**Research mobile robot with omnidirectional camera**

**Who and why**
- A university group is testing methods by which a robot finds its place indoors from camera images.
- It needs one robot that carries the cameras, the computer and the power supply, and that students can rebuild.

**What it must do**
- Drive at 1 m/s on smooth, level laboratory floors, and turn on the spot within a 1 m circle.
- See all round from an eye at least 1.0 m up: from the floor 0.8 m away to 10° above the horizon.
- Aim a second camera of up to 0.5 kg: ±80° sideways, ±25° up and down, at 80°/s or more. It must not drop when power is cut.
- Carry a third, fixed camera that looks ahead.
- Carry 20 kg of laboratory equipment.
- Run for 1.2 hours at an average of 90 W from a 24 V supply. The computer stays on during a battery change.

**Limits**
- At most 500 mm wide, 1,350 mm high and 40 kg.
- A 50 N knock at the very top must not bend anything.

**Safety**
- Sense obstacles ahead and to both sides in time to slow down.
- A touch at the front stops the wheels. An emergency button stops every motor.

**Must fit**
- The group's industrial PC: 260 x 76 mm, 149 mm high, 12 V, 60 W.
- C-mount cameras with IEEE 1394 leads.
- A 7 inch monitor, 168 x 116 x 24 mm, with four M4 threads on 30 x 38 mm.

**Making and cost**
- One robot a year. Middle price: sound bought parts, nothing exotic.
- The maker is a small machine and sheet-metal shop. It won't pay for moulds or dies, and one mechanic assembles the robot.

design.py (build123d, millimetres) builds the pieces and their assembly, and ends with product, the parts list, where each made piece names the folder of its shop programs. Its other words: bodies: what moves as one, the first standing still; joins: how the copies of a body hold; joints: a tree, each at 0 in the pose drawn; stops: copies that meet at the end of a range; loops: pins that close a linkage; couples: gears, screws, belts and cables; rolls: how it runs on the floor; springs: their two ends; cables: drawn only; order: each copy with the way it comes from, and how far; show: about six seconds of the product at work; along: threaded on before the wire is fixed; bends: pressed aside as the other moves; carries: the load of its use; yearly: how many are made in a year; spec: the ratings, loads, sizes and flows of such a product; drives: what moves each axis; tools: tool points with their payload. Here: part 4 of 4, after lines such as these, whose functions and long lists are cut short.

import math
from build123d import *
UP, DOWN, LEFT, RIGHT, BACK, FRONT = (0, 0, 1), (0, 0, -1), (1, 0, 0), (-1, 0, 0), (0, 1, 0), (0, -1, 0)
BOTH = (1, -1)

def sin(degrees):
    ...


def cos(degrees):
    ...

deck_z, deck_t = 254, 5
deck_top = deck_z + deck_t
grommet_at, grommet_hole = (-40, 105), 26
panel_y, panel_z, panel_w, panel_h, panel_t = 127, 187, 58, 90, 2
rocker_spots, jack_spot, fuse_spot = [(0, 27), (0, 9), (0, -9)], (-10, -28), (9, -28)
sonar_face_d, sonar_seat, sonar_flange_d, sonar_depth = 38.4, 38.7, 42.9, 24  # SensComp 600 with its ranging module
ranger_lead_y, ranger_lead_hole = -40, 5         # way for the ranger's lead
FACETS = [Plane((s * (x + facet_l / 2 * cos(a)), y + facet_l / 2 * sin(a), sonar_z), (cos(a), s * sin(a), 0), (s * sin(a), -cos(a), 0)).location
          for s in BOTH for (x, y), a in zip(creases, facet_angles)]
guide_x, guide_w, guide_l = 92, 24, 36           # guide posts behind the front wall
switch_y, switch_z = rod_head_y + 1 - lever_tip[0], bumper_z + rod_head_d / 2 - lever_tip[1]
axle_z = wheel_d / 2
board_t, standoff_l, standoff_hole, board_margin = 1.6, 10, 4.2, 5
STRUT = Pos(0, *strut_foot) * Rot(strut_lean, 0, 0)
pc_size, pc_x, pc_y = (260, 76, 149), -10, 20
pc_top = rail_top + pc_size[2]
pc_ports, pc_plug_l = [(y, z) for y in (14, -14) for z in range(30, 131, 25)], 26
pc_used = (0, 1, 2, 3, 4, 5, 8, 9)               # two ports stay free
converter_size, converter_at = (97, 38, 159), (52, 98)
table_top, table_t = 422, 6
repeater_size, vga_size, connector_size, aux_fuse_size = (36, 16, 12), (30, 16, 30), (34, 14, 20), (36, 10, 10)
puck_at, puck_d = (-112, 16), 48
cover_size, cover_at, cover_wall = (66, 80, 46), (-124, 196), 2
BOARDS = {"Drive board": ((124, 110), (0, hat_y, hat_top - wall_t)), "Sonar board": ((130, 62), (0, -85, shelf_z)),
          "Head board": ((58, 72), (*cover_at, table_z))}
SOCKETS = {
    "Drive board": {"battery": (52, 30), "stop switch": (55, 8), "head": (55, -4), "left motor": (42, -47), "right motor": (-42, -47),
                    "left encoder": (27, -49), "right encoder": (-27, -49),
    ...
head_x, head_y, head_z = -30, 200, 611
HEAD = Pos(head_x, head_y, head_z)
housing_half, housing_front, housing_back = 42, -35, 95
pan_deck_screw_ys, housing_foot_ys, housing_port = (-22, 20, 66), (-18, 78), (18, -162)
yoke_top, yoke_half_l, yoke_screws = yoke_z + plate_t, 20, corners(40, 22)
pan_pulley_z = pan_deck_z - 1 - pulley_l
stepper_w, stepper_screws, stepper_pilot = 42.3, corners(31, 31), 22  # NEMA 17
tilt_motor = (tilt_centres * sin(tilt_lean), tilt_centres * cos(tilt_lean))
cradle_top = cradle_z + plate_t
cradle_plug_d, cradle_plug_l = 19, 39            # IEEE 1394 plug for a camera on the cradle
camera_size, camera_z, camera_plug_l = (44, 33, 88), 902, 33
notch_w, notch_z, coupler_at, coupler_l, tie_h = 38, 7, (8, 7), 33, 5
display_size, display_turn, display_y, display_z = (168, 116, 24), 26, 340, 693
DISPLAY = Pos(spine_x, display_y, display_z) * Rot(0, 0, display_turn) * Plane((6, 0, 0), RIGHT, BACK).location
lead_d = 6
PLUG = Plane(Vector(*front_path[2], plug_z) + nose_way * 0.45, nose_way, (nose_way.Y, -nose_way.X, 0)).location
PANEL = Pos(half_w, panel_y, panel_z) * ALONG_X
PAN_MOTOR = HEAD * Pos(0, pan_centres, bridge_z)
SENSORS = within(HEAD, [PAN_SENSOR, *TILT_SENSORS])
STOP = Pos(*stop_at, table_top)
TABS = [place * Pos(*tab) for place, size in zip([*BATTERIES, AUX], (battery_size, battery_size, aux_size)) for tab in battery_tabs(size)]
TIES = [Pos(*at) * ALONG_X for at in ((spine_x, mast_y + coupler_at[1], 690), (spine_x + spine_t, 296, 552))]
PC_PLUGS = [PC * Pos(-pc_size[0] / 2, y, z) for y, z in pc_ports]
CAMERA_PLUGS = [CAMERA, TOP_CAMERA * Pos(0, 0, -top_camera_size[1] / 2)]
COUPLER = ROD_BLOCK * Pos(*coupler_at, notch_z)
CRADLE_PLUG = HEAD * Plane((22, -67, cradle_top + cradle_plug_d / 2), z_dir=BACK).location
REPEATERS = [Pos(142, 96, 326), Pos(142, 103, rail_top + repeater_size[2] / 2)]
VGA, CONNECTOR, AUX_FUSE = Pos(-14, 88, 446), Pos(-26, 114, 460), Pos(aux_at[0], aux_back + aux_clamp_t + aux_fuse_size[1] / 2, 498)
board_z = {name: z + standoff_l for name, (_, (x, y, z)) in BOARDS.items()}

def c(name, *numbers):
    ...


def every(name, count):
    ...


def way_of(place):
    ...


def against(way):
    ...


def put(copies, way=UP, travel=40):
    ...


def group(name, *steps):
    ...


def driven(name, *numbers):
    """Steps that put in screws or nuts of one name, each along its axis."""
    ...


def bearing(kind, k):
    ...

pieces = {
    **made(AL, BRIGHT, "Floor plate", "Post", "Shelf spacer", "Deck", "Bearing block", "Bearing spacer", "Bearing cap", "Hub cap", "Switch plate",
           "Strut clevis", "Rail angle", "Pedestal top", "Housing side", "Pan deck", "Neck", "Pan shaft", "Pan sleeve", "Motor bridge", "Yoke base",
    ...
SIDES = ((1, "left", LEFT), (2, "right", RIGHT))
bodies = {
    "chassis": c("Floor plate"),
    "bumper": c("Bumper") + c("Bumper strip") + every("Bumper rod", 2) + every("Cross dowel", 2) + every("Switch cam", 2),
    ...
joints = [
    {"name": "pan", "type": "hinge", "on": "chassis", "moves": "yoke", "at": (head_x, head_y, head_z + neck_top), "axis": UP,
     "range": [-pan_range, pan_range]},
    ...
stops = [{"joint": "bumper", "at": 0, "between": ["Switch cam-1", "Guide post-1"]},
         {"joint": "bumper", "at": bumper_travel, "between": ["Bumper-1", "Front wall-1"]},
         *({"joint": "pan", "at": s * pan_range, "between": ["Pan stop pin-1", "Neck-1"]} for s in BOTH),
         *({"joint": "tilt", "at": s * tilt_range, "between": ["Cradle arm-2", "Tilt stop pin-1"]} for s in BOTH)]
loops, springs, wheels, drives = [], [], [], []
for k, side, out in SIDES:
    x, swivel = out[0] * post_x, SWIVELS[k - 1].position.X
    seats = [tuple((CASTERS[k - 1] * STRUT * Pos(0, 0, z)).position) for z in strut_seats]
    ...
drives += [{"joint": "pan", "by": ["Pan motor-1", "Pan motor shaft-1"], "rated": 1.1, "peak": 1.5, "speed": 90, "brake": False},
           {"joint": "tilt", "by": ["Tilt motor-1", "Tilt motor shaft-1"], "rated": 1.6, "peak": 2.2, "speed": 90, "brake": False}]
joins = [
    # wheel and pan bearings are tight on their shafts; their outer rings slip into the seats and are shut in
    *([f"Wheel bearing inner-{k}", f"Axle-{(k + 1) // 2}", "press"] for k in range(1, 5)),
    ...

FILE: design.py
def drive_steps(k, side, out):
    """Both bearings are pressed onto the bare axle by their inner rings. The whole drive goes in, and comes out, through the side wall."""
    inward = against(out)
    return [
        group(f"{side} axle", put(c("Axle", k)), put(bearing("Wheel", 2 * k), inward), put(c("Inner spacer", k), inward),
              put(c("Bearing spacer", k), inward), put(bearing("Wheel", 2 * k - 1), inward), put(c("Circlip", k), inward, 5)),
        group(f"{side} drive", put(c("Bearing block", k)), put([f"@{side} axle"], out), put(c("Bearing cap", k), out, 55),
              put(c("Gearmotor", k) + c("Gearmotor shaft", k), inward, 25), *driven("Gearmotor screw", *range(4 * k - 3, 4 * k + 1))),
        put([f"@{side} drive"], out, 165), *driven("Floor screw", *range(5 + 4 * k, 9 + 4 * k)),
    ]


def switch_steps(k):
    """The switch is set against the rod's head before its screws are tightened."""
    return [put(c("Bumper switch", k) + c("Switch lever", k), UP, 30), put(c("Switch plate", k), UP, 30), *driven("Switch screw", 2 * k - 1, 2 * k)]


def caster_steps(k, side, out):
    return [
        put(c("Caster bracket", k), BACK), put(c("Strut clevis", k), BACK), *driven("Caster screw", *range(4 * k - 3, 4 * k + 1)),
        group(f"{side} caster", put(c("Caster arm", k)), put(c("Castor stem", k) + c("Castor fork", k) + c("Castor wheel", k), DOWN, 20)),
        put([f"@{side} caster"], BACK, 40), put(c("Arm pin", k), out, 65), *driven("Pivot nut", k),
        group(f"{side} strut", put(c("Damper body", k) + c("Damper rod", k)), put(c("Strut spring", k), against(way_of(STRUT)), 80),
              put(c("Spring retainer", k), RIGHT, 25)),
        put([f"@{side} strut"], (0, cos(20), sin(20)), 50), put(c("Arm pin", k + 2) + c("Clevis pin", k), out, 65), *driven("Pivot nut", k + 2, k + 4),
    ]


def wheel_steps(k, side, out):
    inward = against(out)
    return [
        put(c("Key", k), UP, 10),
        group(f"{side} tyre", put(c("Rim", k)), put(c("Tyre", k), inward, 50), put(c("Rim flange", k), inward, 10),
              *driven("Flange screw", 3 * k - 2, 3 * k - 1, 3 * k)),
        put([f"@{side} tyre"], out, 50), put(c("Hub cap", k), out, 15), *driven("Hub screw", k),
    ]


def sonar_steps(k):
    out, inward = way_of(FACETS[k - 1]), way_of(FACETS[k - 1] * Rot(180, 0, 0))
    return [put(c("Sonar holder", k), inward, 15), put(c("Sonar", k), inward, 15), put(c("Ranger", k) + c("Ranger socket", k), out, 15),
            *driven("Ranger screw", 2 * k - 1, 2 * k)]


def board_steps(n, name):
    numbers = range(4 * n + 1, 4 * n + 5)
    return [put(c("Standoff", *numbers), DOWN, 15), put(c(name), UP, 15), *driven("Board screw", *numbers)]


# Every screw that has no nylon-insert nut goes in with medium threadlocker, except those of door, cover, camera clamp and those for plastics.
order = [
    # chassis
    put(c("Floor plate")), put(every("Post", 4) + c("Rail angle", 5)), *driven("Battery stop screw"), *driven("Floor screw", 1, 2, 3, 4),
    put(every("Guide post", 2)), *driven("Floor screw", 5, 6, 7, 8),
    put(c("Front wall"), FRONT), *driven("Front screw"), put(c("Blanking plug"), way_of(PLUG), 10),
    group("bumper", put(c("Bumper")), put(c("Bumper strip"), FRONT, 90), put(every("Cross dowel", 2), DOWN, 20), put(every("Bumper spring", 2), BACK, 25)),
    put(["@bumper"], FRONT),
    *(step for k in (1, 2) for step in (group(f"rod {k}", put(c("Bumper rod", k)), put(c("Switch cam", k), FRONT, 115)), put([f"@rod {k}"], BACK, 115))),
    *switch_steps(1), *switch_steps(2),
    group("shell", put(c("Body shell")), put(every("Wall nut", 4), RIGHT, 10), put(c("Wall nut", *range(5, 11)), FRONT, 10)),
    put(["@shell"], UP, 200), *driven("Wall screw"), *drive_steps(*SIDES[0]), *drive_steps(*SIDES[1]),
    *caster_steps(*SIDES[0]), *caster_steps(*SIDES[1]),
    # electrics
    group("panel", put(c("Switch panel")), put(every("Rocker switch", 3) + c("Fuse holder") + c("Charging socket"), LEFT), *driven("Jack nut")),
    put(["@panel"], LEFT), *driven("Panel screw"),
    group("shelf", put(c("Shelf")), put(every("Shelf spacer", 4)), *driven("Spacer screw"), *board_steps(1, "Sonar board")), put(["@shelf"], UP, 80),
    *driven("Shelf screw"),
    *wheel_steps(*SIDES[0]), *wheel_steps(*SIDES[1]),
    # band and hat are plugged up from above before the deck goes on; for service their leads are long enough to draw them out under it
    group("band", put(c("Sonar band")), *(step for k in range(1, 9) for step in sonar_steps(k))), put(["@band"], FRONT, 150), *driven("Band screw"),
    group("hat", put(c("Battery hat")), put(every("Hat nut", 4), UP, 10), put(every("Hat foam", 4), BACK, 80), *board_steps(0, "Drive board")),
    put(["@hat"], BACK, 170), *driven("Hat screw"),
    put(c("Deck")), *driven("Deck screw"), *driven("Deck front screw"),
    {"put": c("Grommet"), "in_place": "opened"},  # it is folded and pushed through its hole
    *(step for k in (1, 2) for step in (group(f"battery {k}", put(c("Battery", k)), put(c("Pull tab", k), UP, 10)), put([f"@battery {k}"], BACK, 170))),
    put(every("Tab plug", 4), UP, 10),
    group("door", put(c("Battery door")), put(c("Door foam"), FRONT, 10)), put(["@door"], BACK), *driven("Door screw"),
    # frame and PC
    group("frame", put(c("Cross rail", 3)), put(c("Slot nut", 8), LEFT, 30), put(c("Slot nut", 9), RIGHT, 30), put(every("PC strap", 2), BACK, 10),
          *driven("Strap screw"), put(c("Cross rail", 1, 2, 4)), put(c("Slot nut", 5, 6), LEFT, 240),
          # the screws are started, the rails slide over their heads, and they are tightened through the key holes
          *driven("Cross rail screw"), put(every("Side rail", 2), FRONT, 270), put(c("Slot nut", 1, 2, 7), FRONT, 80), put(c("Slot nut", 3, 4), BACK, 60),
          put(every("Pedestal leg", 4) + every("PC post", 2)), *driven("Upright screw"),
          put(c("Rail angle", 1, 3), LEFT), put(c("Rail angle", 2, 4), RIGHT), *driven("Angle screw")),
    put(["@frame"]), *driven("Angle foot screw"), *driven("Angle nut"),
    put(every("PC stop", 2) + c("PC corner")), *driven("PC stop screw"), *driven("PC corner screw"), put(c("PC"), UP, 160), *driven("PC screw"),
    put(c("Converter"), UP, 170), *driven("Converter screw"),
    group("clamp", put(c("Clamp bar")), put(c("Clamp foam"), DOWN, 10)), put(["@clamp"]), *driven("Clamp bar screw"),
    group("antenna", put(c("Antenna")), put(c("Antenna magnet"), DOWN, 10)), put(["@antenna"]), put(every("PC plug", len(pc_used)), RIGHT, 15),
    # head
    # the turntable lies on the press, and each bearing is pushed home by its inner ring, with a tube
    group("pan housing", put(c("Pan shaft")), put(c("Pan stop pin"), UP, 20), put(c("Neck"), DOWN, 65), put(bearing("Pan", 2), DOWN, 60),
          put(c("Inner spacer", 3), DOWN, 50), put(c("Bearing spacer", 3), DOWN, 50), put(bearing("Pan", 1), DOWN),
          put(c("Pan deck"), DOWN), *driven("Neck screw"),
          {"put": c("Slot sensor", 1), "path": [(0, 0, -4.5), (0, -25, 0)]}, *driven("Sensor screw", 1, 2),
          put(c("Pan sleeve"), DOWN), put(c("Pan pulley"), DOWN, 25), *driven("Pulley screw", 1),
          put(c("Housing side", 1), LEFT), put(c("Housing side", 2), RIGHT), *driven("Housing screw"),
          group("pan drive", put(c("Motor bridge")), put(c("Pan motor") + c("Pan stator") + c("Pan motor shaft"), DOWN), *driven("Pan motor screw"),
                put(c("Pan pinion"), UP, 25), *driven("Pulley screw", 2)),
          # each belt is laid over its pulleys while the motor is slid in, and tensioned before its screws are tightened
          put(["@pan drive"], BACK, 70), {"put": c("Pan belt"), "in_place": "threaded"}, *driven("Bridge screw"),
          group("sensor cheek", put(c("Sensor cheek")), put(c("Tilt stop pin"), RIGHT, 15), put(c("Slot sensor", 2, 3), LEFT, 20),
                *driven("Sensor screw", 3, 4, 5, 6), put(bearing("Tilt", 2), RIGHT, 10)),
          group("yoke", put(c("Yoke base")), put(every("Locating pin", 4), UP, 15), put(c("Cable bush"), UP, 12), put(["@sensor cheek"]),
                put(c("Motor cheek")), *driven("Cheek screw"), put(bearing("Tilt", 1), LEFT, 10)),
          put(["@yoke"]), *driven("Yoke screw"),
          group("tilt drive", put(c("Tilt motor") + c("Tilt stator") + c("Tilt motor shaft")), put(c("Motor collar"), LEFT, 80),
                *driven("Collar screw"), put(c("Cable rod"), RIGHT, 30)),
          {"put": ["@tilt drive"], "path": [(-29, 0, 0), (0, 0, 70)]}, *driven("Tilt motor screw"), put(c("Tilt pinion"), LEFT, 25),
          *driven("Pulley screw", 4),
          group("cradle", put(c("Cradle floor")), put(c("Locating pin", 5, 6, 7, 8), UP, 15), put(every("Cradle arm", 2)), *driven("Cradle screw")),
          # the cradle hangs on its right stub while pulley and belt are offered to the left one
          put(["@cradle"], FRONT, 90), put(c("Tilt stub", 2), RIGHT, 55), *driven("Boss screw", *range(7, 13)),
          put(c("Tilt pulley"), FRONT, 80), {"put": c("Tilt belt"), "in_place": "threaded"},
          put(c("Tilt stub", 1), LEFT, 55), *driven("Boss screw", *range(1, 7)), *driven("Pulley screw", 3),
          put(c("Tilt flag"), LEFT, 20), *driven("Flag screw")),
    group("pedestal", put(c("Pedestal top")), put(["@pan housing"]), *driven("Housing foot screw"), put(c("Spine")), put(c("Mast stay"), BACK),
          *driven("Stay screw"), *driven("Spine foot screw")),
    put(["@pedestal"]), *driven("Pedestal screw"),
    put(c("Stop button"), UP, 20), put(c("Stop contact block"), DOWN, 20),
    *board_steps(2, "Head board"), put(c("Driver cover"), UP, 50), *driven("Cover screw"), put(c("Battery pad"), LEFT, 100),
    put(c("Display battery"), LEFT, 110), group("battery clamp", put(c("Battery clamp")), put(c("Hat foam", 5), DOWN, 10)),
    put(["@battery clamp"], BACK, 30), *driven("Battery clamp screw"), put(c("Tab plug", 5, 6), UP, 10),
    # mast
    group("optics", put(c("Tube ring")), put(every("Mast rod", 4), DOWN, 12), *driven("Rod screw", 9, 10, 11, 12), put(c("Clear tube"), UP, 10),
          group("mirror", put(c("Mirror cap")), put(c("Mirror"), DOWN, 10), put(c("Needle"), DOWN), *driven("Needle nut")), put(["@mirror"], UP, 85),
          put(c("Top disc")), *driven("Disc screw"),
          group("camera", put(c("Camera clamp")), put(c("Mirror camera"), FRONT), *driven("Camera screw"), put(c("Mirror lens"), UP, 10),
                put(c("Camera plug", 1), DOWN, 10)),
          put(["@camera"], DOWN, 260), *driven("Rod screw", 5, 6, 7, 8), put(c("Rod block"), DOWN, 25), *driven("Rod screw", 1, 2, 3, 4)),
    put(c("Upright"), UP, 110), *driven("Spine screw"), put(["@optics"], UP, 70), *driven("Apron screw"),
    group("display", put(c("Display")), put(c("Display bracket"), way_of(DISPLAY * Rot(180, 0, 0))), *driven("Display screw")),
    put(["@display"], BACK, 60), *driven("Display bracket screw"), put(c("Knob"), LEFT, 15),
    put(c("Camera arm"), LEFT), *driven("Camera arm screw"),
    group("top camera", put(c("Top camera")), put(c("Top lens"), FRONT, 10), put(c("Camera plug", 2), BACK, 10)),
    put(["@top camera"]), *driven("Top camera screw"),
    # harness
    put(c("Lead coupler"), FRONT, 30), put(every("Repeater", 2), LEFT, 60), put(c("VGA coupling") + c("Head connector")),
    put(c("Cradle plug"), FRONT, 60),
    put(c("Display fuse"), BACK, 10), put(every("Tie mount", 2), LEFT, 15),
]

# ---------------------------------------------------------------- cables
#
# Rails
#   24 V, 10 A      two 12 V 7 Ah batteries in series, through the 10 A fuse; the charging socket lies behind the fuse
#   24 V base, 9 A  lower rocker to the drive board. Its relay (8 A) feeds both bridges; the relay's coil lies in series with the emergency stop,
#                   the upper rocker (motors), both bumper switches (all normally closed) and the controller's transistor. When one of them
#                   opens, the controller brakes; 0.15 s later the relay drops whatever it does, and lays the motors on a braking resistor.
#                   The controller can bridge the bumper switches while neither wheel is driven forward, but never stop button or rocker
#   24 V head, 2 A  from the drive board's resettable fuse through stop button and upper rocker, which so cut pan and tilt too, to the head board
#   24 V top, 5 A   from the fuse through the grommet to the converter; the middle rocker feeds its remote input, which switches both outputs
#   12 V, 8 A       converter to the PC (5 A), which feeds the cameras through their IEEE 1394 leads; the PC runs on after a stop
#   12 V, 0.6 A     converter's second output, fused at 2 A, to the display
#   12 V back-up    display battery, through its 10 A fuse, on the converter's battery terminals. It is charged at 1 A from the 24 V, and so
#                   from the charging socket too; it carries display and PC while the main batteries are changed, and is cut off at 11 V
#   5 V, 1 A        regulator on the drive board: controller, encoders, and through the link the sonar board (0.6 A)
#   5 V, 0.5 A      regulator on the head board: controller and slot sensors
# Motors and sensors
#   wheel motors    a DRV8874 each (limited to 3.6 A), two cores of 1 mm2 to a JST VH (10 A)
#   wheel encoders  four cores each, to an LS7366R quadrature counter each on the drive board
#   pan, tilt       a DRV8825 each (1.2 A and 0.35 A), four cores of 0.25 mm2; the tilt lead runs through the hollow pan shaft
#   slot sensors    pan (on or off for each side of home) and both ends of tilt: three cores each, to the head board
#   sonars, rangers four and three cores each, to the sonar board
#   PC              USB to the drive board and to the head board, VGA to the display, and an IEEE 1394 lead to each camera
# A lead of several cores is drawn as one. Leads are threaded before their housings go on, and tied to rails and posts with nylon ties;
# of the ties only the mast's are drawn, and of the plugs only those outside the boards

RED, PALE = "#b3261e plastic", "#d9d8c8 plastic"


def pt(place, way=None, body="chassis"):
    """A point of a cable, with its direction there if that is given."""
    point = tuple(round(v, 2) for v in (place.position if isinstance(place, Location) else place))
    return [body, point, *([tuple(way)] if way else [])]


def lead(d, *points, finish="black rubber"):
    return {"d": d, "finish": finish, "through": [p if isinstance(p, list) else pt(p) for p in points]}


def socket(board, name, way=DOWN, height=5):
    return pt(Pos(*BOARDS[board][1][:2], board_z[board] + board_t + height) * Pos(*SOCKETS[board][name]), way)


def rocker(k, side):
    return PANEL * Pos(rocker_spots[k][0] + 2 * side, rocker_spots[k][1], panel_t - 17.1)


def to_pc(k):
    """Round the PC's post to one of its plugs."""
    x, y, z = (PC_PLUGS[k] * Pos(-pc_plug_l, 0, 0)).position
    r = 32 if y > pc_y else 52
    return [pt((x + 8, y + 2 * r, z - 4), RIGHT), pt((x - 0.8 * r, y + r, z - 2), FRONT), pt((x, y, z), LEFT)]


def coil(x, y, z, r, start, turns, pitch, wander=0):
    """Spare length, wound about y."""
    angles = [start + math.copysign(45 * k, turns) for k in range(round(8 * abs(turns)) + 1)]
    return [(x + r * cos(a) + wander * sin(0.4 * a), y + pitch * k / 8, z + r * sin(a) + wander * cos(0.6 * a) / 2) for k, a in enumerate(angles)]


def on_head(body, *points):
    return [pt(HEAD * Pos(*p), body=body) for p in points]


def through_port(dy, dz):
    """Out of the pan housing and into the driver cover."""
    return [pt(HEAD * Pos(x, housing_port[0] + dy, housing_port[1] + dz), RIGHT) for x in (2 - housing_half, cover_at[0] + cover_size[0] / 2 - head_x)]

def down_pan_shaft(dx, dy):
    """Behind the cradle, under it, and down the bore."""
    return [*on_head("yoke", (3 * dx, 52 + dy, -26), (2 * dx, 42, -47 - dy)), pt(HEAD * Pos(1.5 * dx, 15 + dy, yoke_top + 13), FRONT, "yoke"),
            *(pt(HEAD * Pos(dx, dy, z), DOWN, "yoke") for z in (yoke_top - 2, pan_pulley_z))]


def service_loop(x, y, top, bottom):
    """Runs back under the deck to y and returns lower down: it unrolls as the band or the hat is drawn out."""
    r = (top - bottom) / 2
    return [pt((x, y - r, top), BACK), pt((x, y, top - r), DOWN), pt((x, y - r, bottom), FRONT)]


def in_band(k, kind, z, depth):
    """From a sonar or ranger to its socket, with the slack for 150 mm."""
    facet, s, end = FACETS[k], 1 if k < 4 else -1, socket("Sonar board", f"{kind} {k + 1}")
    inward, x, (lane, y, _) = against(way_of(facet)), -9 * s * (kind == "sonar"), end[1]
    start = [pt(facet * Pos(x, z, depth), inward), pt(facet * Pos(x, z, depth - 5), inward)]
    bend = [facet * Pos(-12 * s, z + 10, -28)] * (kind == "ranger")
    top, bottom = (246, 218) if kind == "sonar" else (238, 224)
    return lead(1.8, *start, *bend, (lane + 6 * s * (k % 4), -90 + 8 * (k % 4), top - 4), *service_loop(lane, -18, top, bottom),
                pt((lane, y + 14, bottom - 1), FRONT), end, finish="#77797c plastic")


plus, link_a, link_b, minus = TABS[:4]
aux_plus, aux_minus = (place * Pos(0, 4, -2) for place in TABS[4:])
fuse_end, jack_end = PANEL * Pos(*fuse_spot, panel_t - 30), PANEL * Pos(*jack_spot, panel_t - 13)
fuse_side = fuse_end * Pos(0, 6, 1.5)
converter_end = Pos(converter_at[0] - converter_size[0] / 2, converter_at[1], deck_top)
under_display = [pt(DISPLAY * Pos(x, -display_size[1] / 2, display_size[2] / 2), DOWN) for x in (-60, -54)]
plug_ends = [pt(place * Pos(0, 0, -camera_plug_l), against(way_of(place))) for place in CAMERA_PLUGS]
*repeater_ends, vga_ends, connector_ends, aux_fuse_ends = ([place * Pos(s * size[0] / 2, 0, 0) for s in BOTH]
                                            for place, size in zip([*REPEATERS, VGA, CONNECTOR, AUX_FUSE],
                                                                   (repeater_size, repeater_size, vga_size, connector_size, aux_fuse_size)))
in_ties = [pt(place * Pos(0, 0, tie_h), DOWN) for place in TIES]
sensor_ends = [pt(place * Pos(0, -6, 8), way_of(place * Rot(90, 0, 0)), "yoke") for place in SENSORS[1:]]


def in_grommet(dx, dy):
    return pt((grommet_at[0] + dx, grommet_at[1] + dy, deck_z + deck_t / 2), UP)


cables = [
    # 24 V
    lead(2.5, pt(link_a, UP), (0, 168, 182), pt(link_b, DOWN), finish=RED),
    lead(2.5, pt(plus, UP), (66, 165, 182), (100, 146, 166), pt(fuse_end, LEFT), finish=RED),
    lead(2.5, pt(fuse_side, UP), pt(rocker(2, 1), LEFT), finish=RED),
    lead(1.5, pt(fuse_side, UP), (130, 132, 186), pt(rocker(1, 1), LEFT), finish=RED),
    lead(2, pt(jack_end * Pos(1.5, 0, 0), RIGHT), pt((132, 126, 169), UP), pt(rocker(2, 1), LEFT), finish=RED),
    lead(2, pt(jack_end * Pos(-1.5, 0, 0), RIGHT), (105, 118, 168), (72, 156, 198), (-36, 172, 200), pt(minus, DOWN)),
    lead(2.5, pt(rocker(2, -1), RIGHT), (100, 122, 192), (64, 120, 200), socket("Drive board", "battery"), finish=RED),
    lead(2.5, pt(minus, UP), (-36, 168, 204), (30, 140, 210), (50, 126, 196), socket("Drive board", "battery")),
    lead(2.5, pt(fuse_side, UP), (122, 132, 196), (90, 122, 222), (-14, 108, 232), in_grommet(5, 0), (-24, 103, 288),
         pt(converter_end * Pos(0, 4, 40), LEFT), finish=RED),
    lead(1.5, pt(rocker(1, -1), RIGHT), (90, 117, 226), (-14, 112, 235), in_grommet(5, 4), (-22, 110, 282), pt(converter_end * Pos(0, 12, 32), LEFT),
         finish=RED),
    lead(2.5, pt(minus, UP), (-54, 156, 212), (-43, 117, 236), in_grommet(0, 5), (-28, 110, 296), pt(converter_end * Pos(0, 12, 50), LEFT)),
    lead(4, socket("Drive board", "head", UP), (34, 90, 216), (-16, 95, 226), in_grommet(3, -6), (-36, 112, 310), (-20, 123, 360), (-4, 124, 400),
         (12, 120, 442), pt(connector_ends[0], RIGHT)),
    lead(4, pt(connector_ends[1], RIGHT), (-78, 120, 455), pt((-110, 152, 443), BACK), (-105, 190, 453), (-101, 208, 450), socket("Head board", "supply")),
    lead(3.5, pt(rocker(0, 0), RIGHT), (95, 110, 212), (66, 102, 200), socket("Drive board", "stop switch")),
    lead(4, pt(rocker(0, 0), RIGHT), (112, 130, 232), (40, 150, 242), (-22, 158, 238), (-58, 142, 231), in_grommet(-5, 4), (-60, 130, 306),
         (-90, 185, 326), (-118, 232, 368), pt(STOP * Pos(0, -15, -table_t - 28), BACK)),
    # wheels, bumper, sonars and rangers
    *(cable for s, (_, side, _) in zip(BOTH, SIDES) for cable in (
        lead(4.5, pt((s * 30, 0, axle_z + 20), UP), (s * 40, -6, 190), (s * 42, 18, 238), *service_loop(s * 42, 84, 243, 213),
             socket("Drive board", f"{side} motor")),
        lead(3.5, pt((s * 10, 0, axle_z + 18), UP), (s * 22, -4, 190), (s * 27, 18, 236), *service_loop(s * 27, 82, 240, 213),
             socket("Drive board", f"{side} encoder"), finish="#77797c plastic"),
        lead(3, pt((s * guide_x, switch_y + 7, switch_z + 3), UP), (s * 76, -16, 204), (s * 24, 6, 228), *service_loop(s * 14, 82, 236, 213),
             socket("Drive board", f"{side} bumper")))),
    lead(3.5, socket("Sonar board", "link", UP), (27, -44, 210), (10, -4, 214), (0, 30, 238), *service_loop(0, 90, 243, 213),
         socket("Drive board", "sonar link"), finish="#77797c plastic"),
    *(in_band(k, "sonar", 0, 0.5 - sonar_depth) for k in range(8)),
    *(in_band(k, "ranger", ranger_lead_y, 4) for k in range(8)),
    # head
    lead(3.5, pt(PAN_MOTOR * Pos(0, -stepper_w / 2, -36), FRONT), (-44, 221, 438), *through_port(4, 3), (-122, 208, 456), (-144, 188, 452),
         socket("Head board", "pan motor")),
    lead(2.2, pt(SENSORS[0] * Pos(0, -3, 15), FRONT), *on_head("chassis", (-6, -50, -118), (-14, -30, -150), (-26, 6, -162)), *through_port(-5, -1),
         (-102, 203, 452), (-100, 189, 447), socket("Head board", "pan home")),
    lead(3.5, pt(HEAD * Pos(-29, tilt_motor[0], tilt_motor[1] - stepper_w / 2), DOWN, "yoke"), *on_head("yoke", (-28, 36, 26), (-14, 50, 2)),
         *down_pan_shaft(0, 2.2),
         *on_head("chassis", (-14, 10, -155)), *through_port(-2, 4), (-120, 213, 455), (-140, 208, 451), socket("Head board", "tilt motor")),
    lead(2.2, sensor_ends[0], *on_head("yoke", (-46, 62, 12), (-28, 62, -6)), *down_pan_shaft(-2, -1.8), *on_head("chassis", (-14, 8, -160)),
         *through_port(-1, -4), (-103, 210, 447), (-103, 199, 445), socket("Head board", "tilt up")),
    lead(2.2, sensor_ends[1], *on_head("yoke", (-49, 4, 68), (-42, 16, 58),
                                       *((k / 2 - 41, 6 + 16 * cos(10 - 60 * k), 28 + 16 * sin(10 - 60 * k)) for k in range(12)), (-32, 40, 26),
                                       (-20, 58, 2)), *down_pan_shaft(2, -1.8),
         *on_head("chassis", (-10, 12, -160)), *through_port(4, -3), (-102, 213, 445), socket("Head board", "tilt down")),
    # PC
    lead(5, pt(converter_end * Pos(0, -8, 70), RIGHT), (-80, 92, 322), *to_pc(0)),
    lead(4, socket("Drive board", "USB", BACK, 6), (-26, 156, 196), (-36, 142, 222), (-44, 112, 232), in_grommet(-4, -3), (-56, 101, 300),
         (-105, 99, 334), *to_pc(1)),
    lead(4, socket("Head board", "USB", FRONT, 6), (-117, 132, 433), (-128, 108, 408), *to_pc(3)),
    lead(3, pt((puck_at[0] - puck_d / 2, puck_at[1], pc_top + 5), RIGHT), (-170, 10, 440), (-188, 6, 414), (-180, 6, 396),
         pt(PC_PLUGS[8] * Pos(-pc_plug_l, 0, 0), LEFT)),
    # mirror camera: coupler, repeaters, and the spare length behind the PC
    lead(4.5, plug_ends[0], pt(COUPLER * Pos(0, 0, coupler_l), DOWN)),
    lead(4.5, pt(COUPLER, DOWN), in_ties[0], (59, 273, 662), (69, 292, 611), in_ties[1], (74, 290, 476), (89, 266, 420), (88, 215, 360),
         (105, 145, 330), pt((103, 117, 327), FRONT),
         pt(repeater_ends[0][1], LEFT), finish="#55595c plastic"),
    lead(4.5, pt(repeater_ends[0][0], LEFT), (173, 98, 320), (176, 100, 309), (171, 102, 299), pt(repeater_ends[1][0], RIGHT), finish=PALE),
    lead(4.5, pt(repeater_ends[1][1], RIGHT), (110, 97, 299), (108, 80, 313), (123, 72, 326), (150, 80, 354), (164, 88, 400), (132, 84, 456),
         *coil(66, 76.5, 408, 70, 90, 3.25, -4.6), (-40, 70, 366), (-110, 94, 364), *to_pc(2), finish=PALE),
    # top camera
    lead(lead_d, plug_ends[1], (98, 362, 776), (60, 362, 778), (20, 328, 774), (-12, 302, 767), (-73, 300, 717),
         (-137, 262, 671), (-170, 260, 638), (-180, 260, 590), (-180, 260, 520), (-166, 232, 482), (-144, 180, 480), (-136, 142, 490),
         *coil(-112, 132, 469, 28, 90, -4.5, -6.5, 3), (-150, 98, 437), *to_pc(4)[1:]),
    # display
    lead(8, under_display[0], (98, 369, 606), (72, 352, 589), (42, 342, 560), (38, 322, 480), (42, 310, 420), (24, 268, 370),
         (-30, 190, 345), (-62, 118, 375), (-64, 92, 422), pt(vga_ends[1], LEFT)),
    lead(5, pt(vga_ends[0], LEFT), (20, 82, 438), (22, 72, 416), (-14, 74, 384), (-52, 82, 340), (-105, 112, 318), *to_pc(5), finish=PALE),
    lead(3, under_display[1], (92, 366, 609), (68, 348, 593), (42, 336, 562), (38, 316, 480), (42, 306, 414), (27, 263, 366), (-22, 182, 341),
         (-26, 124, 338), pt(converter_end * Pos(0, 10, 84), LEFT)),
    # back-up battery
    lead(2.5, pt(aux_fuse_ends[0], LEFT), pt((127, 237, 514), UP), pt(aux_plus, FRONT), finish=RED),
    lead(2.5, pt(aux_fuse_ends[1], RIGHT), (66, 227, 484), (80, 244, 456), (102, 256, 428), (98, 246, 398), (76, 170, 386),
         pt(converter_end * Pos(70, converter_size[1] / 2, 125), FRONT), finish=RED),
    lead(2.5, pt(aux_minus, BACK), pt((65, 232, 516), DOWN), (74, 242, 470), (94, 256, 428), (90, 246, 398), (66, 170, 386),
         pt(converter_end * Pos(60, converter_size[1] / 2, 125), FRONT)),
    # IEEE 1394 lead that waits on the cradle; the loop behind the head is its slack for panning
    lead(4, pt(CRADLE_PLUG * Pos(0, 0, cradle_plug_l), BACK, "cradle"), *on_head("yoke", (28, 2, -2), (42, 36, -2), (48, 60, -42)),
         (18, 294, 578), (12, 328, 562), (16, 334, 520), (30, 310, 470), (32, 305, 410), (-10, 255, 397), (-70, 165, 390), (-112, 114, 404),
         *to_pc(9)),
]

product = {
    "name": "Research mobile robot with omnidirectional camera",
    "yearly": 1,
    "pieces": pieces, "bodies": bodies, "joins": joins, "joints": joints, "stops": stops, "loops": loops, "springs": springs, "drives": drives,
    "couples": [{"follows": "pan motor", "drive": "pan", "between": ["Pan pinion-1", "Pan pulley-1"], "belt": "Pan belt-1"},
                {"follows": "tilt motor", "drive": "tilt", "between": ["Tilt pinion-1", "Tilt pulley-1"], "belt": "Tilt belt-1"}],
    "bends": [[f"Switch lever-{k}", f"Switch cam-{k}"] for k in (1, 2)],
    "rolls": {"along": FRONT, "wheels": wheels},  # it also steers, by turning its wheels at different speeds
    "tools": [{"on": "Cradle floor-1", "at": (head_x, head_y - 60, head_z + cradle_top + 20), "payload_kg": 0.5}],
    "carries": [{"on": ["Deck-1"], "newtons": 200}],  # behind the wheel axle: nothing bears ahead of it
    "cables": cables, "order": order,
    "show": [{"move": {"roll": 400}, "seconds": 1.5}, {"move": {"pan": -70, "tilt": -25}, "seconds": 1}, {"move": {"pan": 60, "tilt": 0}, "seconds": 1.5},
             {"move": {"pan": 0, "tilt": 28}, "seconds": 1}, {"move": {"roll": 0, "tilt": 0}, "seconds": 1.5}],
    "spec": {"grams": 31000, "volts": 24, "watts": 90, "run_hours": 1.2},
}
